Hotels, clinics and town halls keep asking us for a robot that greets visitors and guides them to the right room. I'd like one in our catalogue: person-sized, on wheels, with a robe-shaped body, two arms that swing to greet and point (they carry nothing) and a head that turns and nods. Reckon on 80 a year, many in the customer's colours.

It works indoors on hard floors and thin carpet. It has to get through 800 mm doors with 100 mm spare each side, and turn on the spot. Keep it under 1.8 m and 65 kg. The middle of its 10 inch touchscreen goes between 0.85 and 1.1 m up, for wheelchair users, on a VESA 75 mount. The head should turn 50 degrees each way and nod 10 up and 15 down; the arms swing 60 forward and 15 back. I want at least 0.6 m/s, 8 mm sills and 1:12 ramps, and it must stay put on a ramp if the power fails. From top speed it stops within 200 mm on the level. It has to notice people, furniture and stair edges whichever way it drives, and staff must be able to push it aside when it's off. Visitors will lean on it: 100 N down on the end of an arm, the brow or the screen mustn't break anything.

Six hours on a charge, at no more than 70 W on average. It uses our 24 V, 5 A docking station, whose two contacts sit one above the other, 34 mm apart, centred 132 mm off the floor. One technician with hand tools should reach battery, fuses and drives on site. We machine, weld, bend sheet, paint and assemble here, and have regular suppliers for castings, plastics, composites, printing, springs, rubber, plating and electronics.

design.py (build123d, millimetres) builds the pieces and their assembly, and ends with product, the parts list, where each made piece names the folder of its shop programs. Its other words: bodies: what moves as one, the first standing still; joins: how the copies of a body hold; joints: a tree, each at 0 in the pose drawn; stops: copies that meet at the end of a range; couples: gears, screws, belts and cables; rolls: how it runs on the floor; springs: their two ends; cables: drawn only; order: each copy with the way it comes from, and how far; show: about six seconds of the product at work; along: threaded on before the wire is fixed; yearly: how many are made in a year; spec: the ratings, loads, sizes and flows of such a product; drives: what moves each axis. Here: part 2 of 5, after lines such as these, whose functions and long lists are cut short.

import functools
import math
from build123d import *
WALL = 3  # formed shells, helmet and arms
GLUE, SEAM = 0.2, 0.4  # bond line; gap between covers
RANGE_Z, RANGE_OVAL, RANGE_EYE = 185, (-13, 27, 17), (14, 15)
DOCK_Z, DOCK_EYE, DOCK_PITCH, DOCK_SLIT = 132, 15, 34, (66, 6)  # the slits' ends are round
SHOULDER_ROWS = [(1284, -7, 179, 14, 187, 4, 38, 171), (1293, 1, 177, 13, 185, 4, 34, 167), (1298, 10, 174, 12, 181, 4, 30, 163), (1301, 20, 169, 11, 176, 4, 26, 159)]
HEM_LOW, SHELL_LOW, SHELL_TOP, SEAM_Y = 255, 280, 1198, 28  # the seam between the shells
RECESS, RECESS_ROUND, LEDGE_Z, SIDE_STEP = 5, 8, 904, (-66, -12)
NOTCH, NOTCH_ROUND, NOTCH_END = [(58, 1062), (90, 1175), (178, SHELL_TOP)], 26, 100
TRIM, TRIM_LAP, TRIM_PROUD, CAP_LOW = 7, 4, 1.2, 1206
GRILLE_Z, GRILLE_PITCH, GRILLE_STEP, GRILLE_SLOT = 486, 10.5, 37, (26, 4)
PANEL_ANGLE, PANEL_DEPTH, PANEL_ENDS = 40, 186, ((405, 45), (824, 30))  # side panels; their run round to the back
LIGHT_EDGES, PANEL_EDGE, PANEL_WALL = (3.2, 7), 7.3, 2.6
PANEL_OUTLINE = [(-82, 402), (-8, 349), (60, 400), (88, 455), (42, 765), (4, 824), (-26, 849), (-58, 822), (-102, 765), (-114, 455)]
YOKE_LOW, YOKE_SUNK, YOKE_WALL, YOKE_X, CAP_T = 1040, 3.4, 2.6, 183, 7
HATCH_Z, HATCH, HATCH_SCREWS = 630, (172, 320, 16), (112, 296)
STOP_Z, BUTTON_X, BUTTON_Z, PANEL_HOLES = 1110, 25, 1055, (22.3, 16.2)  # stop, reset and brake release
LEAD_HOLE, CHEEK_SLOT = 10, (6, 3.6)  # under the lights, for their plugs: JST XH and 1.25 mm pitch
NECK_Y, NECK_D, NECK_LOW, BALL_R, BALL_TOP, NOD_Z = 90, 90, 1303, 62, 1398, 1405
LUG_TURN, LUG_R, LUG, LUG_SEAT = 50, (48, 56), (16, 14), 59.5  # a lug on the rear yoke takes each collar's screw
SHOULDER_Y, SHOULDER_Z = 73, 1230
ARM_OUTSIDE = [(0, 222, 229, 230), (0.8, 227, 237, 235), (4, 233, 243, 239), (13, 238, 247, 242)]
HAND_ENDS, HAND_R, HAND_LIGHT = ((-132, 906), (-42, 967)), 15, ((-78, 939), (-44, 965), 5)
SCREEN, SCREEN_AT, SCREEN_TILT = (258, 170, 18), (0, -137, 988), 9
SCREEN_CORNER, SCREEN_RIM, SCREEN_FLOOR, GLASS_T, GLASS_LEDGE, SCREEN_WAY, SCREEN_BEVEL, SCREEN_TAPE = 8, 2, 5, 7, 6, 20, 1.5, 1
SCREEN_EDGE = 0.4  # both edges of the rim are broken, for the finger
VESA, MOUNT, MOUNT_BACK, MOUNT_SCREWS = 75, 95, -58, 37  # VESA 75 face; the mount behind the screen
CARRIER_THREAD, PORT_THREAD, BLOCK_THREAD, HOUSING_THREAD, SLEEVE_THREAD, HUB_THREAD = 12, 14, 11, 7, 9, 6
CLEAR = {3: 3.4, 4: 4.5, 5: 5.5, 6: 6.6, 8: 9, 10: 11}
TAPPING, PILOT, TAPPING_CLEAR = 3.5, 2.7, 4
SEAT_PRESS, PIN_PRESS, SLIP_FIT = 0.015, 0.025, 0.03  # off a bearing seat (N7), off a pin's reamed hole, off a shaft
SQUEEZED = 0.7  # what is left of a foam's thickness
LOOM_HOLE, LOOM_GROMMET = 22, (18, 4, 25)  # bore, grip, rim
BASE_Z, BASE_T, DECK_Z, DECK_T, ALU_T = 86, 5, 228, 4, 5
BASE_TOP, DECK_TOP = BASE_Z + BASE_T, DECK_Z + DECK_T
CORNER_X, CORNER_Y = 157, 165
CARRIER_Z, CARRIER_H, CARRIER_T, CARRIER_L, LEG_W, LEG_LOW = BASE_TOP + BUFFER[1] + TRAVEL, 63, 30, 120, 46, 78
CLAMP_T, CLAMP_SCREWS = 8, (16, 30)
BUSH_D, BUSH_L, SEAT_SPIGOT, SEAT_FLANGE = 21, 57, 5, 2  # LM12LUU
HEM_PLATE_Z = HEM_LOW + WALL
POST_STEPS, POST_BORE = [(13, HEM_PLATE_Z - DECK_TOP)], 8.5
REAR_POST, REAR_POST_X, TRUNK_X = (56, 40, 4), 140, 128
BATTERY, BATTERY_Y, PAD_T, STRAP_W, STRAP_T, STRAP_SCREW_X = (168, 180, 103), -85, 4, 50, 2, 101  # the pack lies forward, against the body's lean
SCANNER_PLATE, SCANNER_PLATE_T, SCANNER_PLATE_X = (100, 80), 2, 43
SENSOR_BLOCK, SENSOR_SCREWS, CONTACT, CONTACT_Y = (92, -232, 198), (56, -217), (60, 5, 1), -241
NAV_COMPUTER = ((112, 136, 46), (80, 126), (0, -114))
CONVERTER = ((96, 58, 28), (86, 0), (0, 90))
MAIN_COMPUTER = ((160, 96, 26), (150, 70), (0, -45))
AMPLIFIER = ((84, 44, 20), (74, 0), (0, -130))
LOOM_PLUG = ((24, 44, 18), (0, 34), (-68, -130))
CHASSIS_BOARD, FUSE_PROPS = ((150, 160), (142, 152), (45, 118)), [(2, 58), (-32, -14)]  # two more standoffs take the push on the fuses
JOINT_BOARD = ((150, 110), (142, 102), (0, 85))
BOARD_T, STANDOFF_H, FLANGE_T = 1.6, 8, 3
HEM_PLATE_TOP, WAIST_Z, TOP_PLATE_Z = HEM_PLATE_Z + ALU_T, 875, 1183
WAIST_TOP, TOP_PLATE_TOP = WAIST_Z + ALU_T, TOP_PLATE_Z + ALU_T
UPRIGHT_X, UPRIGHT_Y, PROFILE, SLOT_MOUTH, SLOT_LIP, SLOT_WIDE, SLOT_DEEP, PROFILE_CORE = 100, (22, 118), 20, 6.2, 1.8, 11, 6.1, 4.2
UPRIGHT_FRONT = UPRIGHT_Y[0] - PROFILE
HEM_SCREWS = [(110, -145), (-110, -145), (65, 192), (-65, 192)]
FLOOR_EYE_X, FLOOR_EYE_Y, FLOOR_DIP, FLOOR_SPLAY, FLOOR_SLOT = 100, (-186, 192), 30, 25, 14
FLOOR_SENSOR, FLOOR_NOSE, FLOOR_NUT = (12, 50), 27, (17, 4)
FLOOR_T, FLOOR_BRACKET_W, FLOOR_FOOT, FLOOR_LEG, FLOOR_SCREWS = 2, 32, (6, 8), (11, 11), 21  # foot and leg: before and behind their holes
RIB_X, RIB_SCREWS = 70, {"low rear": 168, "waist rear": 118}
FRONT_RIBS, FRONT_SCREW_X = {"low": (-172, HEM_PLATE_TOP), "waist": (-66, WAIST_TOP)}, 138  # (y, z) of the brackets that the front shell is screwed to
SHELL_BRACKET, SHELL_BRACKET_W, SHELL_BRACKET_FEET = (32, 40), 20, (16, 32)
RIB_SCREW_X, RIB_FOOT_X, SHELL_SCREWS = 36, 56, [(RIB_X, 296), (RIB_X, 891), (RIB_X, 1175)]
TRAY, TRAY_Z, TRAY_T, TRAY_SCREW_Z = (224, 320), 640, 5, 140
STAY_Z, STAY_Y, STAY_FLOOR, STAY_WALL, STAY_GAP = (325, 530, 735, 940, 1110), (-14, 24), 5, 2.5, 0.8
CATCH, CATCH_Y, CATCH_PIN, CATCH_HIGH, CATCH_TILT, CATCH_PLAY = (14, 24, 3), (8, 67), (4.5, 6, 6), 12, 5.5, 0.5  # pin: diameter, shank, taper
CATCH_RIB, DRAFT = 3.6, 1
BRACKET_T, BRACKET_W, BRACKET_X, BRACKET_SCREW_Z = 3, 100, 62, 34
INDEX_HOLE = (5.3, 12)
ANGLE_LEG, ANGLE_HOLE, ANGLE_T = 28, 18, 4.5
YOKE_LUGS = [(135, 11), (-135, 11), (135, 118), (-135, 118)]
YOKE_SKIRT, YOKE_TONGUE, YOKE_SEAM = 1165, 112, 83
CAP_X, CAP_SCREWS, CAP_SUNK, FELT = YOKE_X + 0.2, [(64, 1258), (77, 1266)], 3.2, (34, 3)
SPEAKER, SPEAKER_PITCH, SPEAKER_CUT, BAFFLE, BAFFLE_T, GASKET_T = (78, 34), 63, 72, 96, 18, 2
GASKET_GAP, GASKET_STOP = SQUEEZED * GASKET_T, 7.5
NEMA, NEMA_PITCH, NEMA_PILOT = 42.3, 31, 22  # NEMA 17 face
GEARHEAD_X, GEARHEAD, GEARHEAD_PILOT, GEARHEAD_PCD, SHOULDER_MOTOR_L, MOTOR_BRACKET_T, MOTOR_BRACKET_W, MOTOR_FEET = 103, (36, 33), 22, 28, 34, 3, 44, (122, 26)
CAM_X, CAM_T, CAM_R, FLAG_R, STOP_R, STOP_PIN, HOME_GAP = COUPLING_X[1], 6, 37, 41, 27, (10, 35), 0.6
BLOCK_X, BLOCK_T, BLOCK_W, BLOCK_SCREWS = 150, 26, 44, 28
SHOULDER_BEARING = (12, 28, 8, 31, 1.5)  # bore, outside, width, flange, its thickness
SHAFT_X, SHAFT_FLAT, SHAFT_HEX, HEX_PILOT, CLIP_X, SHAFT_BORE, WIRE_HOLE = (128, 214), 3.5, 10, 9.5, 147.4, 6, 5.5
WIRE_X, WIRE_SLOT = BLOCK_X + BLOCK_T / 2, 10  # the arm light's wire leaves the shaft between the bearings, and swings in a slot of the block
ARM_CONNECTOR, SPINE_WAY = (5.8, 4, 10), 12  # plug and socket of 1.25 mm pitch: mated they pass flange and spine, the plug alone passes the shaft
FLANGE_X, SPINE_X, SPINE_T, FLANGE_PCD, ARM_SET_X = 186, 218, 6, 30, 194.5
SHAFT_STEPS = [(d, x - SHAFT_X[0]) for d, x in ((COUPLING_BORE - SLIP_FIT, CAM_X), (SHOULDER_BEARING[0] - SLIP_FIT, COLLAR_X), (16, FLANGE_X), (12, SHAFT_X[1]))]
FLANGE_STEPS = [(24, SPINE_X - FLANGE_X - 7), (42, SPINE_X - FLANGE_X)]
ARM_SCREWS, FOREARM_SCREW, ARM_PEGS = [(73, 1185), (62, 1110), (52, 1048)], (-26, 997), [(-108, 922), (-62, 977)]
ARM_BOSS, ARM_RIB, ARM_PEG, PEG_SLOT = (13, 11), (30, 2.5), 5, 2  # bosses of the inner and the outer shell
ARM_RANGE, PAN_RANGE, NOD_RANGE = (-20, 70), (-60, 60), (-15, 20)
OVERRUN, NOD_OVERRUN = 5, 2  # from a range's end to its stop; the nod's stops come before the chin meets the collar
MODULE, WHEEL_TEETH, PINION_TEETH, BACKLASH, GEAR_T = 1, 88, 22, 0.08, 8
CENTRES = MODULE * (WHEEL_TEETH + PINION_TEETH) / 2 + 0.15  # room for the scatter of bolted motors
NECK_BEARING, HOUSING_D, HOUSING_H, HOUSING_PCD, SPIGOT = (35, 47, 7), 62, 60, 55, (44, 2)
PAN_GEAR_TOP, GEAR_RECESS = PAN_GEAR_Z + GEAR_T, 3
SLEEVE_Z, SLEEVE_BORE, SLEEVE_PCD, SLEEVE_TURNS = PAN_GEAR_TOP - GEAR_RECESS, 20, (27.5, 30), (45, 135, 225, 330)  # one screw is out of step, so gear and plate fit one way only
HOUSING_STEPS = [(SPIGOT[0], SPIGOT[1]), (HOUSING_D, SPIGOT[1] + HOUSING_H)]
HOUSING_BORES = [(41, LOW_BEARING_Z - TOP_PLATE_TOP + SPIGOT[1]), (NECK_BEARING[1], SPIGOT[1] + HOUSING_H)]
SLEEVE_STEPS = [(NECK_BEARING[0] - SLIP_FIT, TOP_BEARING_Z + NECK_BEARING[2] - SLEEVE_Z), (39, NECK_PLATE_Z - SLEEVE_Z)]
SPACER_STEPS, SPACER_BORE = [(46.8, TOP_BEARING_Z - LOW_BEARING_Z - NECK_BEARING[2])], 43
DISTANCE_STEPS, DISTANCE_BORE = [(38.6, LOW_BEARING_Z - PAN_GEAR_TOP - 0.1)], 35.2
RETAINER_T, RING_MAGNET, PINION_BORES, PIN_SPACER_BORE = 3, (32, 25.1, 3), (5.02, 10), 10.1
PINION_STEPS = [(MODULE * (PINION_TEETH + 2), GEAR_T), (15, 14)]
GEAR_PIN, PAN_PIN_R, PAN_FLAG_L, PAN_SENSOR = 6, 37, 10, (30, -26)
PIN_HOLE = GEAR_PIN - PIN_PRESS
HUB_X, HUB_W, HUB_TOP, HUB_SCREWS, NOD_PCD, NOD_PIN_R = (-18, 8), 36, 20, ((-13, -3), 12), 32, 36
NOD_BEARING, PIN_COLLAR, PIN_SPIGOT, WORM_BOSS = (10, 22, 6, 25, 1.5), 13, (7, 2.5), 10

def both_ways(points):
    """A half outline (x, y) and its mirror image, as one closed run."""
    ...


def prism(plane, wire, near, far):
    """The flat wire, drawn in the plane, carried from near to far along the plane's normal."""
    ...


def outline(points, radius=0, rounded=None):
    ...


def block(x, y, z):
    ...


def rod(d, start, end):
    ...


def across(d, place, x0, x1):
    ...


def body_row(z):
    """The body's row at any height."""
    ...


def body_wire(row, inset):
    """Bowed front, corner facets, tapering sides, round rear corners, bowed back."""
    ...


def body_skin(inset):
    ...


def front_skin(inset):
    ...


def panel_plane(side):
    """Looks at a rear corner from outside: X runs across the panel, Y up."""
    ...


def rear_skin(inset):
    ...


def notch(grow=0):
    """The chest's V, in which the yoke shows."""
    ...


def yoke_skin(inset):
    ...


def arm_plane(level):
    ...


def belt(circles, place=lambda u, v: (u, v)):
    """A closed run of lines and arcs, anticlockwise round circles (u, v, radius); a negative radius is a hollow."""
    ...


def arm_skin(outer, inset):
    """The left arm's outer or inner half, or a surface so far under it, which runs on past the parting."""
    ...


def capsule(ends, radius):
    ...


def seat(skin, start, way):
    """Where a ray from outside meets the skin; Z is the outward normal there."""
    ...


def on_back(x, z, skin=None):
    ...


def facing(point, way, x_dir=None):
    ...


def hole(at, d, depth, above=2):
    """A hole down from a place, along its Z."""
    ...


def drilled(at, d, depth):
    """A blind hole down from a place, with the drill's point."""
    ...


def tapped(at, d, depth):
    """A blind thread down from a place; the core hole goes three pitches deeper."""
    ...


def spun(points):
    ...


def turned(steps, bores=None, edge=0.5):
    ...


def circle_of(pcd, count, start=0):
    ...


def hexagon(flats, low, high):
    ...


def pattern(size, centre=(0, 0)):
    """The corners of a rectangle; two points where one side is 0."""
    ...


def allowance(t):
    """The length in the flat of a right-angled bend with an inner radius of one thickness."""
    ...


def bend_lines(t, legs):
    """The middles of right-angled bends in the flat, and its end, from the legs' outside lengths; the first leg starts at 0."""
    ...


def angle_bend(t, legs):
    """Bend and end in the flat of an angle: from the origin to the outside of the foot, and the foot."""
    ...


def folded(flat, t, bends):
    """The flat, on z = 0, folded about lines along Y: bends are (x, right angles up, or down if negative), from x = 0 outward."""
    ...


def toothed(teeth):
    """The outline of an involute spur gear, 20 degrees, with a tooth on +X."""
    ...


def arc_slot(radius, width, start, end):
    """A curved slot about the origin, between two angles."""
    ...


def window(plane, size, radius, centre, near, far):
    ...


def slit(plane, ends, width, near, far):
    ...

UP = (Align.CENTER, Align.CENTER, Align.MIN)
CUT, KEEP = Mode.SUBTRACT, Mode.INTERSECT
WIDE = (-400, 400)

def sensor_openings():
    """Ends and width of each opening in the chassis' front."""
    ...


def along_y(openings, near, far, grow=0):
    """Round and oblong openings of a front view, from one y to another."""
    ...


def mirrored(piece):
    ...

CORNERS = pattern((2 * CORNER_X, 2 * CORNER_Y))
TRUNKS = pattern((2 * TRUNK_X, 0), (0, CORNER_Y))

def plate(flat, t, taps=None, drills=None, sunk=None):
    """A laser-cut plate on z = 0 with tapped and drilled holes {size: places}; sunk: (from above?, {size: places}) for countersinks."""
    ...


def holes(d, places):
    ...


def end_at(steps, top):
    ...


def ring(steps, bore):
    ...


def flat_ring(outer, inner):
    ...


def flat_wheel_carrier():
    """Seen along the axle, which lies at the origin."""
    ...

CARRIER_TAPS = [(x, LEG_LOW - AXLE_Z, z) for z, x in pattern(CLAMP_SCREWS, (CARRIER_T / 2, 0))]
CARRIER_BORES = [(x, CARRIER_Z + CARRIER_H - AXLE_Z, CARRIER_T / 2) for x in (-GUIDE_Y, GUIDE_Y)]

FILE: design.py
def make_wheel_carrier():
    with BuildPart() as carrier:
        extrude(flat_wheel_carrier(), CARRIER_T)
        add([hole(facing(p, (0, 1, 0)), BUSH_D, CARRIER_H + 1) for p in CARRIER_BORES], mode=CUT)
        add([tapped(facing(p, (0, -1, 0)), 5, CARRIER_THREAD) for p in CARRIER_TAPS], mode=CUT)
    return carrier.part


def flat_axle_clamp():
    with BuildSketch() as flat:
        RectangleRounded(CARRIER_T + 2, LEG_W, 3)
    return flat.sketch


CLAMP_DRILLS = {CLEAR[5]: pattern(CLAMP_SCREWS)}


def make_axle_clamp():
    return plate(flat_axle_clamp(), CLAMP_T, drills=CLAMP_DRILLS)


def make_front_post():
    return ring(POST_STEPS, POST_BORE)


def flat_rear_post():
    with BuildSketch() as flat:
        RectangleRounded(*REAR_POST)
    return flat.sketch


def make_rear_post():
    with BuildPart() as post:
        extrude(flat_rear_post(), HEM_PLATE_Z - DECK_TOP)
        with Locations((CORNER_X - REAR_POST_X, 0)):
            Hole(CLEAR[8] / 2)
        with Locations((TRUNK_X - REAR_POST_X, 0)):  # the trunk cables rise here
            Hole(LOOM_HOLE / 2)
    return post.part


def hat(t, legs):
    """Bends and half length in the flat of a hat section: half its crown, its height, a foot."""
    (first, second), end = bend_lines(t, legs)
    return [(side * x, up) for side in (1, -1) for x, up in ((first, -1), (second, 1))], end


STRAP_FOOT = 24
STRAP_BENDS, STRAP_END = hat(STRAP_T, (BATTERY[0] / 2 + 0.2 + STRAP_T, BATTERY[2] + SQUEEZED * PAD_T + STRAP_T, STRAP_FOOT))


def flat_battery_strap():
    with BuildSketch() as flat:
        RectangleRounded(2 * STRAP_END, STRAP_W, 4)
        add(holes(6, pattern((2 * (STRAP_END - (BATTERY[0] / 2 + 0.2 + STRAP_FOOT - STRAP_SCREW_X)), STRAP_W - 20))), mode=CUT)
    return flat.sketch


def bent(flat, t, bends):
    with BuildPart() as part:
        add(folded(flat, t, bends))
    return part.part


def make_battery_strap():
    return bent(flat_battery_strap(), STRAP_T, STRAP_BENDS)


def flat_battery_pad():
    with BuildSketch() as flat:
        RectangleRounded(BATTERY[0] - 12, STRAP_W, 4)
    return flat.sketch


def make_battery_pad():
    return plate(flat_battery_pad(), PAD_T)


SENSOR_FACE = -244


def make_sensor_block():
    """Black carrier of range sensor, docking receiver and charging contacts"""
    wide, back, top = SENSOR_BLOCK
    with BuildPart() as carrier:
        add(block((-wide / 2, wide / 2), (SENSOR_FACE, back), (BASE_TOP, top)))
        add(block((-wide / 2, wide / 2), (back, SENSOR_SCREWS[1] + 8), (BASE_TOP, BASE_TOP + 4)))
        for x in (-wide / 2, wide / 2 - 4):
            add(prism(Plane.YZ, outline([(back, BASE_TOP), (SENSOR_SCREWS[1] + 8, BASE_TOP), (back, top - 40)]), x, x + 4))
        add(along_y(sensor_openings()[:3], SENSOR_FACE - 1, back + 1, -1.6), mode=CUT)
        for k in (-1, 1):
            z = DOCK_Z + k * DOCK_PITCH / 2
            add(block((-CONTACT[0] / 2 - 0.3, CONTACT[0] / 2 + 0.3), (SENSOR_FACE - 1, CONTACT_Y + CONTACT[2]), (z - CONTACT[1] / 2 - 0.3, z + CONTACT[1] / 2 + 0.3)), mode=CUT)
            add(rod(4, (k * 22, SENSOR_FACE, z), (k * 22, back + 1, z)), mode=CUT)
        add([hole(facing((x, back, z), (0, 1, 0)), PILOT, 10.8) for x, z in SENSOR_TAPS], mode=CUT)
        add([hole(Pos(x, y, BASE_TOP + 4), CLEAR[4], 5) for x, y in pattern((SENSOR_SCREWS[0], 0), (0, SENSOR_SCREWS[1]))], mode=CUT)
    return carrier.part


SENSOR_TAPS = [(-34, RANGE_Z), (34, RANGE_Z), (-16, DOCK_Z), (16, DOCK_Z)]


def flat_dock_contact():
    with BuildSketch() as flat:
        RectangleRounded(*CONTACT[:2], 1)
    return flat.sketch


def make_dock_contact():
    return plate(flat_dock_contact(), CONTACT[2])


def board(size, props=()):
    with BuildSketch() as flat:
        RectangleRounded(*size[0], 3)
        add(holes(3.2, [*pattern(size[1]), *props]), mode=CUT)
    return plate(flat.sketch, BOARD_T)


def make_chassis_board():
    return board(CHASSIS_BOARD, FUSE_PROPS)


def make_joint_board():
    return board(JOINT_BOARD)


# ---------------------------------------------------------------- body frame

UPRIGHTS = [(side * UPRIGHT_X, y) for y in UPRIGHT_Y for side in (1, -1)]
UPRIGHT_ENDS = [(x, y + k * PROFILE / 2) for x, y in UPRIGHTS for k in (-1, 1)]
ANGLES = [(side * (UPRIGHT_X + PROFILE / 2), y) for y in (UPRIGHT_Y[0] + PROFILE / 2, UPRIGHT_Y[1] - PROFILE / 2) for side in (1, -1)]
RIB_TAPS = {name: pattern((2 * RIB_SCREW_X, 0), (0, y)) for name, y in RIB_SCREWS.items()}
BRACKET_TAPS = {name: [(x, y + foot) for x in (FRONT_SCREW_X, -FRONT_SCREW_X) for foot in SHELL_BRACKET_FEET] for name, (y, _) in FRONT_RIBS.items()}
FLOOR_BEND = (90 - FLOOR_DIP) / 90
FLOOR_BENDS = [(FLOOR_FOOT[1] + FLOOR_BEND * allowance(FLOOR_T) / 2, FLOOR_BEND)]
FLOOR_SEAT = Pos(FLOOR_FOOT[1], 0, 2 * FLOOR_T) * Rot(0, FLOOR_DIP - 90, 0) * Pos(FLOOR_LEG[0], 0, -2 * FLOOR_T) * Rot(180, 0, 0)  # on a bracket's leg; Z runs along the beam
FLOOR_EYES = [Pos(side * FLOOR_EYE_X, y) * Rot(0, 0, math.copysign(1, y) * (90 - side * FLOOR_SPLAY)) for y in FLOOR_EYE_Y for side in (1, -1)]  # in plan; X looks out
FLOOR_BRACKETS = [at * Pos(-(FLOOR_SEAT * Pos(0, 0, FLOOR_NOSE)).position.X, 0, HEM_PLATE_TOP) for at in FLOOR_EYES]
FLOOR_TAPS = [tuple((at * Pos(x, y)).position)[:2] for at in FLOOR_BRACKETS for x, y in pattern((0, FLOOR_SCREWS))]
HEM_TAPS = {4: [*HEM_SCREWS, *FLOOR_TAPS, *BRACKET_TAPS["low"], *RIB_TAPS["low rear"], *pattern(*NAV_COMPUTER[1:]), *pattern(*CONVERTER[1:])]}
HEM_SUNK = (False, {5: UPRIGHT_ENDS})
WAIST_TAPS = {4: [*BRACKET_TAPS["waist"], *RIB_TAPS["waist rear"]], 5: [(x + math.copysign(ANGLE_HOLE, x), y) for x, y in ANGLES]}
HEM_WINDOW = (SCANNER_PLATE[0] + 6, SCANNER_PLATE[1] + 6, 10)


def body_face(z, inset):
    return Face(body_wire((0, *body_row(z)[1:]), inset))


def floor_slots(behind, ahead):
    """Ways for the floor sensors' noses and beams"""
    with BuildSketch() as slots:
        with Locations(*(at * Pos((ahead - behind) / 2, 0) for at in FLOOR_EYES)):
            SlotOverall(behind + ahead, FLOOR_SLOT)
    return slots.sketch


def flat_floor_sensor_bracket():
    """Its screws lie beside the origin; +X runs out to the leg"""
    seat_x = FLOOR_FOOT[1] + FLOOR_BEND * allowance(FLOOR_T) + FLOOR_LEG[0]
    with BuildSketch() as flat:
        with Locations((-FLOOR_FOOT[0], 0)):
            RectangleRounded(FLOOR_FOOT[0] + seat_x + FLOOR_LEG[1], FLOOR_BRACKET_W, 4, align=(Align.MIN, Align.CENTER))
        add([holes(CLEAR[4], pattern((0, FLOOR_SCREWS))), holes(FLOOR_SENSOR[0] + 0.3, [(seat_x, 0)])], mode=CUT)
    return flat.sketch


def make_floor_sensor_bracket():
    return bent(flat_floor_sensor_bracket(), FLOOR_T, FLOOR_BENDS)


def flat_hem_plate():
    with BuildSketch() as flat:
        add(body_face(SHELL_LOW, 13))
        add([holes(CLEAR[8], CORNERS), holes(LOOM_HOLE, TRUNKS), floor_slots(19, 40)], mode=CUT)
        RectangleRounded(*HEM_WINDOW, mode=CUT)
    return flat.sketch


def make_hem_plate():
    return plate(flat_hem_plate(), ALU_T, HEM_TAPS, sunk=HEM_SUNK)


def flat_waist_plate():
    with BuildSketch() as flat:
        add(body_face(WAIST_TOP, 17))
        with Locations(*UPRIGHTS):
            Rectangle(PROFILE + 0.8, 2 * PROFILE + 0.8, mode=CUT)
        with Locations((0, 30)):
            RectangleRounded(150, 140, 15, mode=CUT)
    return flat.sketch


def make_waist_plate():
    return plate(flat_waist_plate(), ALU_T, WAIST_TAPS)


def at_shoulders(places):
    """Places (x, y from the shoulder axis) on both sides."""
    return [(side * x, SHOULDER_Y + y) for side in (1, -1) for x, y in places]


BLOCK_FEET, BRACKET_FEET = at_shoulders(pattern((0, BLOCK_SCREWS), (BLOCK_X + BLOCK_T / 2, 0))), at_shoulders(pattern((0, MOTOR_FEET[1]), (MOTOR_FEET[0], 0)))
HOUSING_SCREWS = [(x, NECK_Y + y) for x, y in circle_of(HOUSING_PCD, 4)]
PAN_MOTOR_Y = NECK_Y - CENTRES
SENSOR_PLACES = [*at_shoulders([(CAM_X + CAM_T / 2, 0)]), (PAN_SENSOR[0], NECK_Y + PAN_SENSOR[1])]
TOP_WAYS = pattern((2 * 62, 0), (0, 20))
TOP_TAPS = {5: BRACKET_FEET, 8: SENSOR_PLACES}
TOP_DRILLS = {CLEAR[3]: [*HOUSING_SCREWS, *pattern((NEMA_PITCH,) * 2, (0, PAN_MOTOR_Y))], TAPPING_CLEAR: YOKE_LUGS}


def flat_shoulder_plate():
    with BuildSketch() as flat:
        add(body_face(TOP_PLATE_TOP, 17))
        with Locations((0, SHOULDER_Y)):
            RectangleRounded(2 * (BLOCK_X + BLOCK_T), BLOCK_W + 4, 4)
        add([holes(CLEAR[5], [*UPRIGHT_ENDS, *BLOCK_FEET]), holes(SPIGOT[0] + 0.2, [(0, NECK_Y)]), holes(NEMA_PILOT + 0.2, [(0, PAN_MOTOR_Y)]), holes(LOOM_HOLE, TOP_WAYS)], mode=CUT)
        with Locations((0, NECK_Y)):  # the pan's hard stops
            add(arc_slot(PAN_PIN_R, GEAR_PIN + 1, 90 + PAN_RANGE[0] - OVERRUN, 90 + PAN_RANGE[1] + OVERRUN), mode=CUT)
    return flat.sketch


def make_shoulder_plate():
    return plate(flat_shoulder_plate(), ALU_T, TOP_TAPS, TOP_DRILLS)


def profile_points():
    """A 20 x 40 profile with six T-slots."""
    floor = SLOT_WIDE / 2 - (SLOT_DEEP - SLOT_LIP - 1.6)
    slot = [(SLOT_MOUTH / 2, 0), (SLOT_MOUTH / 2, SLOT_LIP), (SLOT_WIDE / 2, SLOT_LIP), (SLOT_WIDE / 2, SLOT_LIP + 1.6), (floor, SLOT_DEEP)]
    slot = [*((-u, v) for u, v in slot), *slot[::-1]]
    half = PROFILE / 2
    run = [*((u, v - PROFILE) for u, v in slot), (half - 1, -PROFILE), (half, 1 - PROFILE), *((half - v, y + u) for y in (-half, half) for u, v in slot), (half, PROFILE - 1), (half - 1, PROFILE)]
    return [*run, *((-x, -y) for x, y in run)]


PORTS = pattern((0, PROFILE))
UPRIGHT_L, UPRIGHT_HOLLOW = TOP_PLATE_Z - HEM_PLATE_TOP, [(0, -5), (7.5, -2.5), (7.5, 2.5), (0, 5), (-7.5, 2.5), (-7.5, -2.5)]


@functools.cache
def make_upright():
    """The screws' tips enter holes in the slots' floors, which set the heights of tray, stays and brackets."""
    with BuildPart() as upright:
        with BuildSketch():
            Polygon(*profile_points(), align=None)
            Polygon(*UPRIGHT_HOLLOW, align=None, mode=CUT)
            add(holes(PROFILE_CORE, PORTS), mode=CUT)
        extrude(amount=UPRIGHT_L)
        with Locations(*((x, y, z) for x, y in PORTS for z in (0, UPRIGHT_L))):
            Cylinder(2.5, 2 * PORT_THREAD, mode=CUT)
        add([drilled(facing((0, -PROFILE, z - HEM_PLATE_TOP), (0, -1, 0)), *INDEX_HOLE) for z in FRONT_LEVELS], mode=CUT)
        add([across(INDEX_HOLE[0], (PROFILE / 2, z - HEM_PLATE_TOP), -PROFILE, PROFILE) for z in SIDE_LEVELS], mode=CUT)
    return upright.part


TRAY_AT = facing((0, UPRIGHT_FRONT - TRAY_T, TRAY_Z), (0, 1, 0), (-1, 0, 0))
TRAY_TAPS = {3: pattern(*JOINT_BOARD[1:]), 4: [place for box in (MAIN_COMPUTER, AMPLIFIER, LOOM_PLUG) for place in pattern(*box[1:])]}


def flat_board_tray():
    with BuildSketch() as flat:
        RectangleRounded(*TRAY, 6)
        add(holes(CLEAR[5], pattern((2 * UPRIGHT_X, 2 * TRAY_SCREW_Z))), mode=CUT)
        with Locations(JOINT_BOARD[2]):
            RectangleRounded(*(pitch - 16 for pitch in JOINT_BOARD[1]), 10, mode=CUT)
    return flat.sketch


def make_board_tray():
    return plate(flat_board_tray(), TRAY_T, TRAY_TAPS)


STAY_SLOTS = [facing((side * (UPRIGHT_X + PROFILE / 2), UPRIGHT_Y[0] + PROFILE / 2, z), (side, 0, 0), (0, 0, -side)) for z in STAY_Z for side in (1, -1)]
CATCH_ROOT = Pos(CATCH[0] / 2, 0, CATCH_HIGH) * Rot(0, 90 - CATCH_TILT, 0)


@functools.cache
def catch_at(rear, side, z):
    """Inside a shell, beside the seam: Z points inward, X to the seam, and the pin lies at height z."""
    at = Plane(seat((rear_skin if rear else body_skin)(WALL), (side * 400, CATCH_Y[rear], z), (-side, 0, 0)))
    place = facing(at.origin - at.z_dir * GLUE / 2, -at.z_dir, at.x_dir * (-side if rear else side))
    return Pos(0, 0, z - (place * CATCH_ROOT).position.Z) * place


@functools.cache
def make_seam_catch():
    """Bonded in a shell, on a jig. Its pin enters a stay as the shell slides on"""
    (long, high, t), (d, shank_l, taper) = CATCH, CATCH_PIN
    with BuildPart() as catch:
        with BuildSketch(Plane.XZ):
            Rectangle(long, t, align=(Align.CENTER, Align.MIN))
        extrude(amount=high / 2, both=True, taper=DRAFT)
        with BuildSketch(Plane.XZ):
            Polygon((1 - long / 2, 1), (long / 2 - 0.5, 1), (long / 2 - 0.5, CATCH_HIGH + d), (1, CATCH_HIGH + d), (1 - long / 2, t), align=None)
        extrude(amount=CATCH_RIB / 2, both=True, taper=DRAFT)
        add(CATCH_ROOT * spun([(0, -6), (CATCH_RIB / 2 - 0.3, -6), (d / 2, -3), (d / 2, shank_l), (d / 4, shank_l + taper), (0, shank_l + taper + 0.3)]))
    return catch.part


def side_stay(k):
    """A tube from an upright's slot to the seam of the shells: its end backs both edges, and its walls hold them in by their catches"""
    (front, rear), reach = STAY_Y, body_row(STAY_Z[k] + PROFILE / 2)[4] - WALL - STAY_GAP - UPRIGHT_X - PROFILE / 2
    with BuildPart() as stay:
        with BuildSketch(Plane.YZ):
            Polygon((front, 0), (rear, 0), (rear, reach - 10), (8, reach - 9), (1, reach), (front, reach - 1), align=None)
        extrude(amount=PROFILE / 2, both=True)
        with BuildSketch(Plane.XY.offset(STAY_FLOOR)), Locations((0, (front + rear) / 2)):
            RectangleRounded(PROFILE - 2 * STAY_WALL, rear - front - 2 * STAY_WALL, 3)
        extrude(amount=reach, mode=CUT)
        Hole(CLEAR[5] / 2)
        for wall, y in enumerate(STAY_Y):
            z = (STAY_SLOTS[2 * k].inverse() * catch_at(wall, 1, STAY_Z[k]) * CATCH_ROOT * Pos(0, 0, CATCH_PIN[1] - STAY_WALL)).position.Z
            with Locations(facing((0, y, z), (0, y, 0))):
                CounterSinkHole((CATCH_PIN[0] + CATCH_PLAY) / 2, CATCH_PIN[0] / 2 + 1.2, 2 * STAY_WALL, 90)
    return stay.part


def make_bottom_side_stay():
    return side_stay(0)


def make_low_side_stay():
    return side_stay(1)


def make_middle_side_stay():
    return side_stay(2)


def make_high_side_stay():
    return side_stay(3)


def make_top_side_stay():
    return side_stay(4)


SCREEN_PLANE = Pos(SCREEN_AT) * Rot(90 - SCREEN_TILT, 0, 0) * Pos(0, 0, -SCREEN[2])  # on the housing's back
BRACKET_Z = round(SCREEN_PLANE.position.Z - (MOUNT_BACK - SCREEN_PLANE.position.Y) * math.tan(math.radians(SCREEN_TILT)))
BRACKET_AT = facing((0, MOUNT_BACK + BRACKET_T, BRACKET_Z), (0, -1, 0), (1, 0, 0))
BRACKET_FOOT = UPRIGHT_X + 12 - BRACKET_X + BRACKET_T
BRACKET_BENDS, BRACKET_END = hat(BRACKET_T, (BRACKET_X, UPRIGHT_FRONT - MOUNT_BACK, BRACKET_FOOT))
FRONT_LEVELS = [z + way * half for z, half in ((TRAY_Z, TRAY_SCREW_Z), (BRACKET_Z, BRACKET_SCREW_Z)) for way in (-1, 1)]
SIDE_LEVELS = [*STAY_Z, WAIST_Z - ANGLE_HOLE]
SHELL_BRACKET_BENDS, SHELL_BRACKET_END = angle_bend(BRACKET_T, SHELL_BRACKET)


def flat_shell_bracket():
    """The shell's screw lies at the origin; +X runs down to the foot"""
    with BuildSketch() as flat:
        with Locations(((SHELL_BRACKET_END - SHELL_BRACKET_W / 2) / 2, 0)):
            RectangleRounded(SHELL_BRACKET_END + SHELL_BRACKET_W / 2, SHELL_BRACKET_W, 4)
        add(holes(5, [(0, 0), *((SHELL_BRACKET_END - SHELL_BRACKET[1] + foot, 0) for foot in SHELL_BRACKET_FEET)]), mode=CUT)
    return flat.sketch


def make_shell_bracket():
    return bent(flat_shell_bracket(), BRACKET_T, SHELL_BRACKET_BENDS)


def flat_screen_bracket():
    with BuildSketch() as flat:
        RectangleRounded(2 * BRACKET_END, BRACKET_W, 4)
        Circle(18, mode=CUT)
        add([holes(6, pattern((2 * (BRACKET_END - 12), 2 * BRACKET_SCREW_Z))), holes(TAPPING_CLEAR, circle_of(2 * MOUNT_SCREWS, 4))], mode=CUT)
    return flat.sketch


def make_screen_bracket():
    return bent(flat_screen_bracket(), BRACKET_T, BRACKET_BENDS)


def make_screen_mount():
    """A square trunk from the bracket to the screen's VESA 75 face"""
    with BuildPart() as mount:
        with BuildSketch(Plane(SCREEN_PLANE)):
            RectangleRounded(MOUNT, MOUNT, 10)
        extrude(amount=-90)
        room = window(Plane(SCREEN_PLANE), (MOUNT - 6,) * 2, 7, (0, 0), -100, -4)
        bosses = [(BRACKET_AT * Pos(x, y, BRACKET_T)) for x, y in circle_of(2 * MOUNT_SCREWS, 4)]
        for k, at in enumerate(bosses):
            room -= at * Rot(0, 0, 90 * k) * block((-5, 20), (-5, 5), (-20, 16))
        add(room, mode=CUT)
        add(block(WIDE, (MOUNT_BACK, 0), (0, 2000)), mode=CUT)
        add([hole(at * Rot(180, 0, 0), PILOT, 14) for at in bosses], mode=CUT)
        add([hole(SCREEN_PLANE, 36, 5), *(hole(SCREEN_PLANE * Pos(x, y), CLEAR[4], 5) for x, y in pattern((VESA, VESA)))], mode=CUT)
    return mount.part


def flat_screen_housing(inset=0):
    with BuildSketch() as flat:
        RectangleRounded(SCREEN[0] - 2 * inset, SCREEN[1] - 2 * inset, max(SCREEN_CORNER - inset, 5.5))
    return flat.sketch


def make_screen_housing():
    with BuildPart() as housing:
        extrude(flat_screen_housing(), SCREEN[2])
        chamfer(housing.edges().group_by(Axis.Z)[0], SCREEN_BEVEL)
        extrude(Pos(0, 0, SCREEN[2]) * flat_screen_housing(SCREEN_RIM), -GLASS_T, mode=CUT)
        extrude(Pos(0, 0, SCREEN[2]) * flat_screen_housing(SCREEN_RIM + GLASS_LEDGE), SCREEN_FLOOR - SCREEN[2], mode=CUT)
        chamfer(housing.edges().group_by(Axis.Z)[-1], SCREEN_EDGE)
        Hole(SCREEN_WAY / 2)
        with GridLocations(VESA, VESA, 2, 2):  # VESA 75
            Hole(2)
    return housing.part


def flat_screen_gasket():
    with BuildSketch() as flat:
        add(flat_screen_housing(SCREEN_RIM + 0.5))
        add(flat_screen_housing(SCREEN_RIM + GLASS_LEDGE), mode=CUT)
    return flat.sketch


def make_screen_gasket():  # two-sided foam tape
    return plate(flat_screen_gasket(), SCREEN_TAPE)


# ---------------------------------------------------------------- body shells

SHELL_AT = [on_back(side * x, z) for x, z in SHELL_SCREWS for side in (1, -1)]
HATCH_AT = [on_back(x, z) for x, z in pattern(HATCH_SCREWS, (0, HATCH_Z))]

STOP_AT, RESET_AT, RELEASE_AT = on_back(0, STOP_Z), on_back(BUTTON_X, BUTTON_Z), on_back(-BUTTON_X, BUTTON_Z)
SPEAKER_AT = seat(body_skin(0), (0, -400, GRILLE_Z), (0, 1, 0)) * Pos(0, 0, -BAFFLE_T)  # on the baffle's back
LIGHT_LEAD_AT = [seat(body_skin(RECESS), panel_plane(side).from_local_coords((-side * 250, 600, PANEL_DEPTH + LIGHT_EDGES[0] + 3)), panel_plane(side).x_dir * side) for side in (1, -1)]
MOUNT_WINDOW = ((MOUNT + 3, MOUNT + 8), 10, (0, BRACKET_Z + 4))
LUG_AT = [Rot(0, 0, turn) * facing((0, 0, SHOULDER_ROWS[-1][0] + LUG[1] / 2), (1, 0, 0), (0, 1, 0)) for turn in (LUG_TURN, 180 - LUG_TURN)]  # from the neck's axis


def hem_skin(inset, above=0):
    """above: how far it runs on past its upper edge."""
    at = lambda z: body_wire((z, *body_row(SHELL_LOW)[1:]), 1 + 1.03 * inset + 6 * (SHELL_LOW - z) / (SHELL_LOW - HEM_LOW))
    return Solid.make_loft([at(HEM_LOW + inset), at(SHELL_LOW + above)], True)


def hem_openings():
    """Outlines of what passes through the hem band's floor."""
    with BuildSketch() as openings:
        with Locations(*pattern((2 * REAR_POST_X, 0), (0, CORNER_Y))):
            RectangleRounded(REAR_POST[0] + 3, REAR_POST[1] + 3, 5)
        add([holes(16, pattern((2 * CORNER_X, 0), (0, -CORNER_Y))), floor_slots(11, 14)])
        RectangleRounded(*HEM_WINDOW)
    return openings.sketch


def make_hem_band():
    with BuildPart() as hem:
        add(hem_skin(0, -SEAM) - hem_skin(WALL, 4))
        extrude(Pos(0, 0, HEM_LOW - 1) * hem_openings(), WALL + 2, mode=CUT)
        add([hole(Pos(x, y, HEM_PLATE_Z), 5, 5) for x, y in HEM_TAPS[4]], mode=CUT)  # its screws, and room for the tips of the others
    return hem.part


def grille():
    """Seven columns of slots and dots: ends and width of each."""
    long, wide = GRILLE_SLOT
    openings = []
    for column in range(-3, 4):
        x, slots = column * GRILLE_PITCH, (0,) if column % 2 else (-0.5, 0.5)
        openings += [([(x, GRILLE_Z + k * GRILLE_STEP + way * (long - wide) / 2) for way in (-1, 1)], wide) for k in slots]
        openings += [([(x, GRILLE_Z + k * GRILLE_STEP)], wide) for k in sorted({k + way / 2 for k in slots for way in (-1, 1)})]
    return openings


def make_front_shell():
    with BuildPart() as shell:
        add(front_skin(0) & block(WIDE, (-400, SEAM_Y), (SHELL_LOW, SHELL_TOP)))
        add(front_skin(WALL), mode=CUT)
        add([notch(), window(Plane.XZ, *MOUNT_WINDOW, 0, 200), *along_y(grille(), -220, -160)], mode=CUT)
    return shell.part


def hatch_window(grow):
    return window(Plane.XZ, (HATCH[0] + 2 * grow, HATCH[1] + 2 * grow), max(HATCH[2] + grow, 5), (0, HATCH_Z), -300, -100)


def make_rear_shell():
    with BuildPart() as shell:
        add(rear_skin(0) & block(WIDE, (SEAM_Y + SEAM, 400), (SHELL_LOW, SHELL_TOP)))
        add(rear_skin(WALL), mode=CUT)
        add([hatch_window(0), hole(STOP_AT, PANEL_HOLES[0], 6), *(hole(at, PANEL_HOLES[1], 6) for at in (RESET_AT, RELEASE_AT))], mode=CUT)
        add([*(hole(at, 5, 6) for at in SHELL_AT), *(hole(at, LEAD_HOLE, 4, 0.5) for at in LIGHT_LEAD_AT)], mode=CUT)
    return shell.part


def panel_outline(side):
    points = [(side * u, z) for u, z in PANEL_OUTLINE]
    return outline(points, 45, [points[1], points[6]])


def side_panel(side):
    """Built with Z out of the corner."""
    to_panel, under = panel_plane(side).location.inverse(), RECESS - GLUE
    with BuildPart() as panel:
        add(prism(Plane.XY, panel_outline(side), PANEL_DEPTH + PANEL_EDGE, 300))
        add(to_panel * body_skin(under - PANEL_WALL), mode=KEEP)
        add(to_panel * body_skin(under), mode=CUT)
    return panel.part


def make_left_side_panel():
    return side_panel(1)


def make_right_side_panel():
    return side_panel(-1)


def make_hatch():
    with BuildPart() as hatch:
        add(hatch_window(-0.6) & body_skin(0))
        add(body_skin(WALL), mode=CUT)
        add([hole(at, CLEAR[4], 5) for at in HATCH_AT], mode=CUT)
        add(along_y([([(-40, HATCH_Z + 12 * k), (40, HATCH_Z + 12 * k)], 4) for k in range(4, 11)], 120, 260), mode=CUT)
    return hatch.part


def make_hatch_frame():
    with BuildPart() as frame:
        add((hatch_window(8) - hatch_window(-8) + [at * block((-8, 8), (-9, 9), (-20, 0)) for at in HATCH_AT]) & body_skin(WALL + 0.1))
        add(body_skin(WALL + 8), mode=CUT)
        add([hole(at, 5, 15) for at in HATCH_AT], mode=CUT)
    return frame.part


def rear_rib(name, z, high, deep):
    """A rib that follows the inside of the rear shell, with a foot on one of the frame's plates"""
    zone = lambda low, top: block((-RIB_X - 10, RIB_X + 10), (RIB_SCREWS[name] - 10, 400), (low, top))
    start, inset = max(z, SHELL_LOW + 3), WALL + 0.1
    with BuildPart() as part:
        add((body_skin(inset) & zone(start, start + high)) - body_skin(inset + deep))
        if start > z:
            add((body_skin(inset + deep - 2) & zone(z, start + 8)) - body_skin(inset + deep + 2))
        add(body_skin(inset + deep - 1) & zone(z, z + 5) & block((-RIB_FOOT_X, RIB_FOOT_X), WIDE, (0, 2000)))
        add([hole(Pos(x, y, z + 5), CLEAR[4], 6) for x, y in RIB_TAPS[name]], mode=CUT)
        add([hole(at, 5, 20) for at in SHELL_AT if start < at.position.Z < start + high], mode=CUT)
    return part.part


def front_screws(name):
    """On the faces of a front rib's two bosses; Z points to the back."""
    y, z = FRONT_RIBS[name]
    return [facing((x, y, z + SHELL_BRACKET[0]), (0, 1, 0), (0, 0, -1)) for x in (FRONT_SCREW_X, -FRONT_SCREW_X)]


def front_rib(name, inset, deep):
    """Bonded in the front shell, which goes on straight from the front and is screwed from behind. The upper one has a foot that slides on to the waist plate"""
    y, z = FRONT_RIBS[name]
    start, screw = max(z, SHELL_LOW + 3), z + SHELL_BRACKET[0]
    zone = lambda low, top: block((-FRONT_SCREW_X - 10, FRONT_SCREW_X + 10), (-400, y), (low, top))
    with BuildPart() as part:
        add(body_skin(inset) & zone(start, screw + 10))
        room = body_skin(inset + deep) - [block((x - 7, x + 7), (-400, y + 1), (screw - 7, screw + 7)) for x in (FRONT_SCREW_X, -FRONT_SCREW_X)]
        add(room - block(WIDE, WIDE, (0, z + 5)), mode=CUT)
        add(prism(Plane.YZ, outline([(y - 6, z - 1), (y + 1, z - 1), (y + 1, z + 2)]), *WIDE), mode=CUT)  # the foot's lead-in
        add([hole(at, 5, 8) for at in front_screws(name)], mode=CUT)
    return part.part


def make_low_front_rib():
    return front_rib("low", RECESS + WALL + GLUE, 6)


def make_waist_front_rib():
    return front_rib("waist", WALL + GLUE, 5)


def make_low_rear_rib():
    return rear_rib("low rear", HEM_PLATE_TOP, 24, 12)


def make_waist_rear_rib():
    return rear_rib("waist rear", WAIST_TOP, 22, 10)


@functools.cache
def yoke():
    inner = YOKE_SUNK + YOKE_WALL
    with BuildPart() as whole:
        room = yoke_skin(inner)
        for x, y in YOKE_LUGS:
            room -= block((x - 7, x + 7), (-100, y + 7) if y < SHOULDER_Y else (y - 7, 300), (TOP_PLATE_TOP, TOP_PLATE_TOP + 14))
        room -= [at * rod(13, (0, 0, 0), (0, 0, -13)) for at in SHELL_AT[4:]]
        skirt = block(WIDE, WIDE, (1000, YOKE_SKIRT)) - prism(Plane.XZ, outline(both_ways([(72, 900), (72, YOKE_LOW), (YOKE_TONGUE, YOKE_SKIRT + 1)])), 0, 200)
        add(yoke_skin(YOKE_SUNK) - skirt)
        add(room, mode=CUT)
        add([across(9, p, side * (CAP_X - 11), side * CAP_X) for p in CAP_SCREWS for side in (1, -1)])
        add([across(PILOT, p, -200, 200) for p in CAP_SCREWS], mode=CUT)
        add(rod(46, (0, NECK_Y, 1280), (0, NECK_Y, 1320)), mode=CUT)
        add([hole(facing((x, y, TOP_PLATE_TOP), (0, 0, -1)), PILOT, 12) for x, y in YOKE_LUGS], mode=CUT)
        add([hole(at, 5, 15) for at in SHELL_AT[4:]], mode=CUT)
    return whole.part


def make_front_yoke():
    """The notches for the shoulder shafts are open to the back."""
    with BuildPart() as front:
        add(yoke() & block(WIDE, (-400, YOKE_SEAM), (0, 2000)))
        add(slit(Plane.YZ, [(SHOULDER_Y, SHOULDER_Z), (YOKE_SEAM + 10, SHOULDER_Z)], 20, -200, 200), mode=CUT)
    return front.part


def make_rear_yoke():
    """Comes off backward, for work on the shoulder and pan drives"""
    with BuildPart() as rear:
        add(yoke() & block(WIDE, (YOKE_SEAM + SEAM, 400), (0, 2000)))
        add([Pos(0, NECK_Y) * at * (block((-LUG[0] / 2, LUG[0] / 2), (-LUG[1] / 2 - 1, LUG[1] / 2), LUG_R) - rod(PILOT, (0, 0, 0), (0, 0, LUG_SEAT))) for at in LUG_AT])
    return rear.part


@functools.cache
def make_left_chest_trim():
    """An edging that laps the front shell, is bonded to it and comes off with it."""
    with BuildPart() as trim:
        add((notch(TRIM_LAP) - notch(-TRIM)) & block((1, 300), (-400, SEAM_Y), (NOTCH[0][1] + 2, CAP_LOW - SEAM)) & body_skin(-TRIM_PROUD))
        add(body_skin(YOKE_SUNK - SEAM), mode=CUT)
        add(body_skin(-GLUE) - notch(-GLUE), mode=CUT)
    return trim.part


def make_right_chest_trim():
    return mirrored(make_left_chest_trim())


@functools.cache
def make_left_shoulder_cap():
    with BuildPart() as cap:
        add(prism(Plane.YZ, outline([(25, CAP_LOW), (100, CAP_LOW), (97, 1292), (47, 1292)], 20, [(97, 1292), (47, 1292)]), CAP_X, CAP_X + CAP_T))
        fillet([e for e in cap.faces().sort_by(Axis.X)[-1].edges() if e.center().Z > CAP_LOW + 1], 4)
        with Locations(facing((CAP_X + CAP_T, SHOULDER_Y, SHOULDER_Z), (1, 0, 0))):
            CounterBoreHole(13, FELT[0] / 2 + 0.2, FELT[1])
        with Locations(*(facing((CAP_X + CAP_T, *p), (1, 0, 0)) for p in CAP_SCREWS)):  # behind the arm
            CounterBoreHole(TAPPING_CLEAR / 2, 3.7, CAP_SUNK)
    return cap.part


def make_right_shoulder_cap():
    return mirrored(make_left_shoulder_cap())


def flat_felt_ring():
    return flat_ring(FELT[0], FLANGE_STEPS[0][0] - 0.4)


def make_felt_ring():
    return plate(flat_felt_ring(), FELT[1])


SPEAKER_HOLES = pattern((SPEAKER_PITCH,) * 2)


def make_speaker_baffle():
    with BuildPart() as baffle:
        add(SPEAKER_AT * window(Plane.XY, (BAFFLE, BAFFLE), 14, (0, 0), 0, 30) & body_skin(WALL + GLUE))
        add(SPEAKER_AT * spun([(0, -1), (SPEAKER_CUT / 2, -1), (SPEAKER_CUT / 2, 10), (43, 12), (43, 30), (0, 30)]), mode=CUT)
        add([SPEAKER_AT * rod(GASKET_STOP, (x, y, -GASKET_GAP), (x, y, 1)) for x, y in SPEAKER_HOLES])  # the screws clamp on these
        add([hole(SPEAKER_AT * Pos(x, y) * Rot(180, 0, 0), PILOT, 10) for x, y in SPEAKER_HOLES], mode=CUT)
    return baffle.part


def flat_speaker_gasket():
    with BuildSketch() as flat:
        RectangleRounded(SPEAKER[0], SPEAKER[0], 8)
        add([holes(SPEAKER_CUT, [(0, 0)]), holes(GASKET_STOP + 0.5, SPEAKER_HOLES)], mode=CUT)
    return flat.sketch


def make_speaker_gasket():
    return plate(flat_speaker_gasket(), GASKET_T)


def make_speaker_box():
    with BuildPart() as box:
        with BuildSketch():
            RectangleRounded(SPEAKER[0] + 2, SPEAKER[0] + 2, 8)
        extrude(amount=3)
        Cylinder(SPEAKER_CUT / 2 + 3.5, SPEAKER[1] + 16, align=UP)
        Cylinder(SPEAKER_CUT / 2 + 1, SPEAKER[1] + 13.5, align=UP, mode=CUT)
        add([hole(Pos(x, y, 3), TAPPING_CLEAR, 4) for x, y in SPEAKER_HOLES], mode=CUT)
        add(hole(Pos(0, 0, SPEAKER[1] + 16), 5, 4), mode=CUT)
    return box.part


# ---------------------------------------------------------------- shoulders and arms

AXIS_HIGH = SHOULDER_Z - TOP_PLATE_TOP
BLOCK_TAPS = [(x, -AXIS_HIGH, BLOCK_T / 2) for x in (-BLOCK_SCREWS / 2, BLOCK_SCREWS / 2)]


def flat_shoulder_block():
    with BuildSketch() as flat:
        with Locations((0, BLOCK_W / 2)):
            Rectangle(BLOCK_W, AXIS_HIGH + BLOCK_W / 2, align=(Align.CENTER, Align.MAX))
        fillet(flat.vertices().group_by(Axis.Y)[-1], 16)
    return flat.sketch


def make_shoulder_block():
    with BuildPart() as part:
        extrude(flat_shoulder_block(), BLOCK_T)
        Hole((SHOULDER_BEARING[1] - SEAT_PRESS) / 2)  # 28 N7
        with Locations((0, -STOP_R)):
            Hole((STOP_PIN[0] - PIN_PRESS) / 2)
        chamfer([e for e in part.edges().filter_by(GeomType.CIRCLE) if abs(e.radius - SHOULDER_BEARING[1] / 2) < 0.1], 0.4)
        with Locations((0, BLOCK_W / 2, BLOCK_T / 2)):
            Box(BLOCK_W, BLOCK_W, WIRE_SLOT, mode=CUT)
        add([tapped(facing(p, (0, -1, 0)), 5, BLOCK_THREAD) for p in BLOCK_TAPS], mode=CUT)
    return part.part


def on_shaft(x):
    return x - SHAFT_X[0]


SHAFT_HEXAGONS = [(CAM_X, CAM_X + CAM_T), (FLANGE_X, SHAFT_X[1])]
CLIP_GROOVE = (11.5, on_shaft(CLIP_X - 0.05), 1.1)  # DIN 471, 12


def make_shoulder_shaft():
    """Its hexagons carry a push on the arm to the stop cam. The coupling's flat and the wire's way out look along +Y."""
    length = SHAFT_STEPS[-1][1]
    with BuildPart() as shaft:
        add(turned(SHAFT_STEPS))
        add(spun([(r, CLIP_GROOVE[1] + z) for r, z in ((CLIP_GROOVE[0] / 2, 0), (8, 0), (8, CLIP_GROOVE[2]), (CLIP_GROOVE[0] / 2, CLIP_GROOVE[2]))]), mode=CUT)
        add(block((-9, 9), (SHAFT_FLAT, 9), (0, on_shaft(CAM_X))), mode=CUT)
        for start, end in SHAFT_HEXAGONS:
            with BuildSketch(Plane.XY.offset(on_shaft(start))):
                Circle(9)
                RegularPolygon((SHAFT_HEX - SLIP_FIT) / 2, 6, major_radius=False, mode=CUT)
            extrude(amount=end - start, mode=CUT)
        add(drilled(Pos(0, 0, length), SHAFT_BORE, length - on_shaft(WIRE_X) + 2), mode=CUT)
        add(drilled(facing((0, 6, on_shaft(WIRE_X)), (0, 1, 0)), WIRE_HOLE, 6), mode=CUT)
    return shaft.part


def make_arm_flange():
    length = FLANGE_STEPS[-1][1]
    with BuildPart() as flange:
        add(turned(FLANGE_STEPS, HEX_PILOT, 0.8))
        add(hexagon(SHAFT_HEX, 0, length), mode=CUT)
        add([hole(Pos(x, y, length), 4, 7) for x, y in circle_of(FLANGE_PCD, 4, 45)], mode=CUT)
        add(rod(5, (0, 0, ARM_SET_X - FLANGE_X), (0, 20, ARM_SET_X - FLANGE_X)), mode=CUT)
    return flange.part


def flat_stop_cam():
    """Its slot meets the stop pin just past each end of the range. Its flag covers the home sensor while the arm is behind its zero."""
    first, last = 270 + ARM_RANGE[0] - OVERRUN, 270 + ARM_RANGE[1] + OVERRUN
    with BuildSketch() as flat:
        Polygon((0, 0), *((60 * math.cos(a), 60 * math.sin(a)) for a in map(math.radians, (first - 10, 270))), align=None)
        Circle(FLAG_R, mode=KEEP)
        Circle(CAM_R)
        Circle(HEX_PILOT / 2, mode=CUT)
        add(arc_slot(STOP_R, STOP_PIN[0] + 0.8, first, last), mode=CUT)
    return flat.sketch


def make_stop_cam():
    with BuildPart() as cam:
        extrude(flat_stop_cam(), CAM_T, dir=(0, 0, 1))
        add(hexagon(SHAFT_HEX, 0, CAM_T), mode=CUT)
    return cam.part


MOTOR_FOOT, MOTOR_DRILLS = 28, {CLEAR[3]: circle_of(GEARHEAD_PCD, 4, 45)}
MOTOR_BENDS, MOTOR_END = angle_bend(MOTOR_BRACKET_T, (AXIS_HIGH, MOTOR_FOOT))


def flat_motor_bracket():
    with BuildSketch() as flat:
        with Locations(((MOTOR_END - MOTOR_BRACKET_W / 2) / 2, 0)):
            RectangleRounded(MOTOR_END + MOTOR_BRACKET_W / 2, MOTOR_BRACKET_W, 5)
        add([holes(GEARHEAD_PILOT + 0.2, [(0, 0)]), holes(6, pattern((0, MOTOR_FEET[1]), (MOTOR_END - (GEARHEAD_X + MOTOR_FOOT - MOTOR_FEET[0]), 0)))], mode=CUT)
    return flat.sketch


def make_motor_bracket():
    with BuildPart() as bracket:
        add(folded(flat_motor_bracket(), MOTOR_BRACKET_T, MOTOR_BENDS))
        with Locations(*MOTOR_DRILLS[CLEAR[3]]):
            Hole(CLEAR[3] / 2)
    return bracket.part


def flat_arm_spine():
    with BuildSketch() as flat:
        add(Face(belt([(SHOULDER_Y, SHOULDER_Z, 24), (*ARM_SCREWS[-1], 18)])))
        add(Face(belt([(*ARM_SCREWS[-1], 18), (*FOREARM_SCREW, 11)])))
        add([holes(SPINE_WAY, [(SHOULDER_Y, SHOULDER_Z)]), holes(CLEAR[4], [*ARM_SCREWS, FOREARM_SCREW, *((SHOULDER_Y + u, SHOULDER_Z + v) for u, v in circle_of(FLANGE_PCD, 4, 45))])], mode=CUT)
    return flat.sketch


def make_arm_spine():
    return plate(flat_arm_spine(), SPINE_T)


def ribbed_boss(d, place, x0, x1):
    """A boss with a rib across it; both bear on the spine"""
    (y, z), (long, t) = place, ARM_RIB
    return across(d, place, x0, x1) + block((x0, x1), (y - long / 2, y + long / 2), (z - t / 2, z + t / 2))


@functools.cache
def make_left_inner_arm_shell():
    """In the forearm it is bonded on the outer shell's pegs; their sockets are oblong, and take up the shells' scatter in length."""
    along = (Vector(ARM_PEGS[1]) - Vector(ARM_PEGS[0])).normalized() * PEG_SLOT / 2
    sockets = [[(y + way * along.X, z + way * along.Y) for way in (-1, 1)] for y, z in ARM_PEGS]
    with BuildPart() as shell:
        room = arm_skin(False, WALL) - [*(ribbed_boss(ARM_BOSS[0], p, 190, SPINE_X) for p in ARM_SCREWS), *(slit(Plane.YZ, ends, 2 * ARM_PEG, 190, 229) for ends in sockets)]
        add(arm_skin(False, 0) - room)
        add([across(FLANGE_STEPS[0][0] + 1, (SHOULDER_Y, SHOULDER_Z), 190, 215), *(slit(Plane.YZ, ends, ARM_PEG + GLUE, 223, 235) for ends in sockets)], mode=CUT)
        for p in ARM_SCREWS:
            add([across(8.4, p, 190, SPINE_X - 3), across(CLEAR[4], p, 190, 225)], mode=CUT)
    return shell.part


def make_right_inner_arm_shell():
    return mirrored(make_left_inner_arm_shell())


def light_seat():
    """The middle of the forearm's light, on the outer face; X runs along it."""
    x = arm_plane(ARM_OUTSIDE[-1][1:])
    a, b = (Vector(x(*p), *p) for p in HAND_LIGHT[:2])
    side = Vector(x(0, 1000), 0, 1000) - a
    return facing((a + b) / 2, (b - a).cross(side), b - a)


def light_bar(grow, low, high):
    half = math.dist(*HAND_LIGHT[:2]) / 2
    return slit(Plane.XY, [(-half, 0), (half, 0)], HAND_LIGHT[2] + grow, low, high)


@functools.cache
def make_left_outer_arm_shell():
    with BuildPart() as shell:
        face, screws = SPINE_X + SPINE_T, [*ARM_SCREWS, FOREARM_SCREW]
        room = arm_skin(True, WALL) - [*(ribbed_boss(ARM_BOSS[1], p, face, 260) for p in screws), *(across(ARM_PEG, p, 200, 260) for p in ARM_PEGS)]
        add(arm_skin(True, 0) - (capsule(HAND_ENDS, HAND_R + 0.3) - arm_skin(True, 1.2)) - room)
        add([*(ribbed_boss(ARM_BOSS[1], p, face, 231) for p in screws), *(across(ARM_PEG, p, 223.5, 233) for p in ARM_PEGS)])
        add([light_seat() * light_bar(0.4, -8, 3), *(across(5, p, 210, face + 8) for p in screws)], mode=CUT)
    return shell.part


def make_right_outer_arm_shell():
    return mirrored(make_left_outer_arm_shell())


@functools.cache
def make_left_hand_insert():
    with BuildPart() as insert:
        add(capsule(HAND_ENDS, HAND_R) & arm_skin(True, -0.8))
        add([arm_skin(True, 1), light_seat() * light_bar(0.4, -8, 3)], mode=CUT)
        add(block((200, ARM_OUTSIDE[0][3] + 1.2), WIDE, (800, 1100)), mode=CUT)
    return insert.part


def make_right_hand_insert():
    return mirrored(make_left_hand_insert())


# ---------------------------------------------------------------- neck

RETAINER_HOLES = circle_of(HOUSING_PCD, 4, 45)


def make_neck_housing():
    with BuildPart() as housing:
        add(turned(HOUSING_STEPS, HOUSING_BORES))  # 47 H7
        add([tapped(facing((x, y, SPIGOT[1]), (0, 0, -1)), 3, HOUSING_THREAD) for x, y in circle_of(HOUSING_PCD, 4)], mode=CUT)
        add([tapped(Pos(x, y, HOUSING_STEPS[-1][1]), 3, HOUSING_THREAD) for x, y in RETAINER_HOLES], mode=CUT)
    return housing.part


def make_bearing_spacer():
    return ring(SPACER_STEPS, SPACER_BORE)


def make_distance_ring():
    return ring(DISTANCE_STEPS, DISTANCE_BORE)


def flat_bearing_retainer():
    with BuildSketch() as flat:
        add(flat_ring(HOUSING_D + 2, 44))
        add(holes(CLEAR[3], RETAINER_HOLES), mode=CUT)
    return flat.sketch


def make_bearing_retainer():
    return plate(flat_bearing_retainer(), RETAINER_T)


SLEEVE_TAPS = [(end_at(SLEEVE_STEPS, top), [circle_of(pcd, 1, turn)[0] for turn in SLEEVE_TURNS]) for top, pcd in enumerate(SLEEVE_PCD)]


def make_neck_sleeve():
    with BuildPart() as sleeve:
        add(turned(SLEEVE_STEPS, SLEEVE_BORE))
        add([tapped(end * Pos(x, y), 3, SLEEVE_THREAD) for end, places in SLEEVE_TAPS for x, y in places], mode=CUT)
    return sleeve.part


PAN_PINS = [(0, PAN_PIN_R), (PAN_PIN_R, 0)]  # stop, home flag
PAN_GEAR_DRILLS = {CLEAR[3]: [(x, -y) for x, y in SLEEVE_TAPS[0][1]], PIN_HOLE: PAN_PINS}
NOD_GEAR_DRILLS = {CLEAR[3]: circle_of(NOD_PCD, 4, 45), PIN_HOLE: [(0, -NOD_PIN_R)]}
NOD_GEAR_BORE = NOD_BEARING[3] + 0.1


def gear(bore, drills, recess=0):
    with BuildPart() as wheel:
        extrude(toothed(WHEEL_TEETH), GEAR_T, dir=(0, 0, 1))
        Hole(bore / 2)
        if recess:
            add(hole(Pos(0, 0, GEAR_T), recess, GEAR_RECESS), mode=CUT)
        for d, places in drills.items():
            with Locations(*places):
                Hole(d / 2)
    return wheel.part


def make_pan_gear():
    """Its recess, 35 H7, centres it on the sleeve's bearing seat."""
    return gear(SLEEVE_BORE, PAN_GEAR_DRILLS, NECK_BEARING[0])


def make_nod_gear():
    return gear(NOD_GEAR_BORE, NOD_GEAR_DRILLS)


PINION_SET_Z = 11


def make_pan_pinion():
    with BuildPart() as pinion:
        extrude(toothed(PINION_TEETH), GEAR_T, dir=(0, 0, 1))
        Cylinder(PINION_STEPS[1][0] / 2, PINION_STEPS[1][1], align=UP)
        Hole(PINION_BORES[0] / 2)
        add(rod(3, (0, 0, PINION_SET_Z), (10, 0, PINION_SET_Z)), mode=CUT)
    return pinion.part


def make_nod_pinion():
    with BuildPart() as pinion:
        extrude(toothed(PINION_TEETH), GEAR_T, dir=(0, 0, 1))
        Hole(PINION_BORES[1] / 2)
    return pinion.part
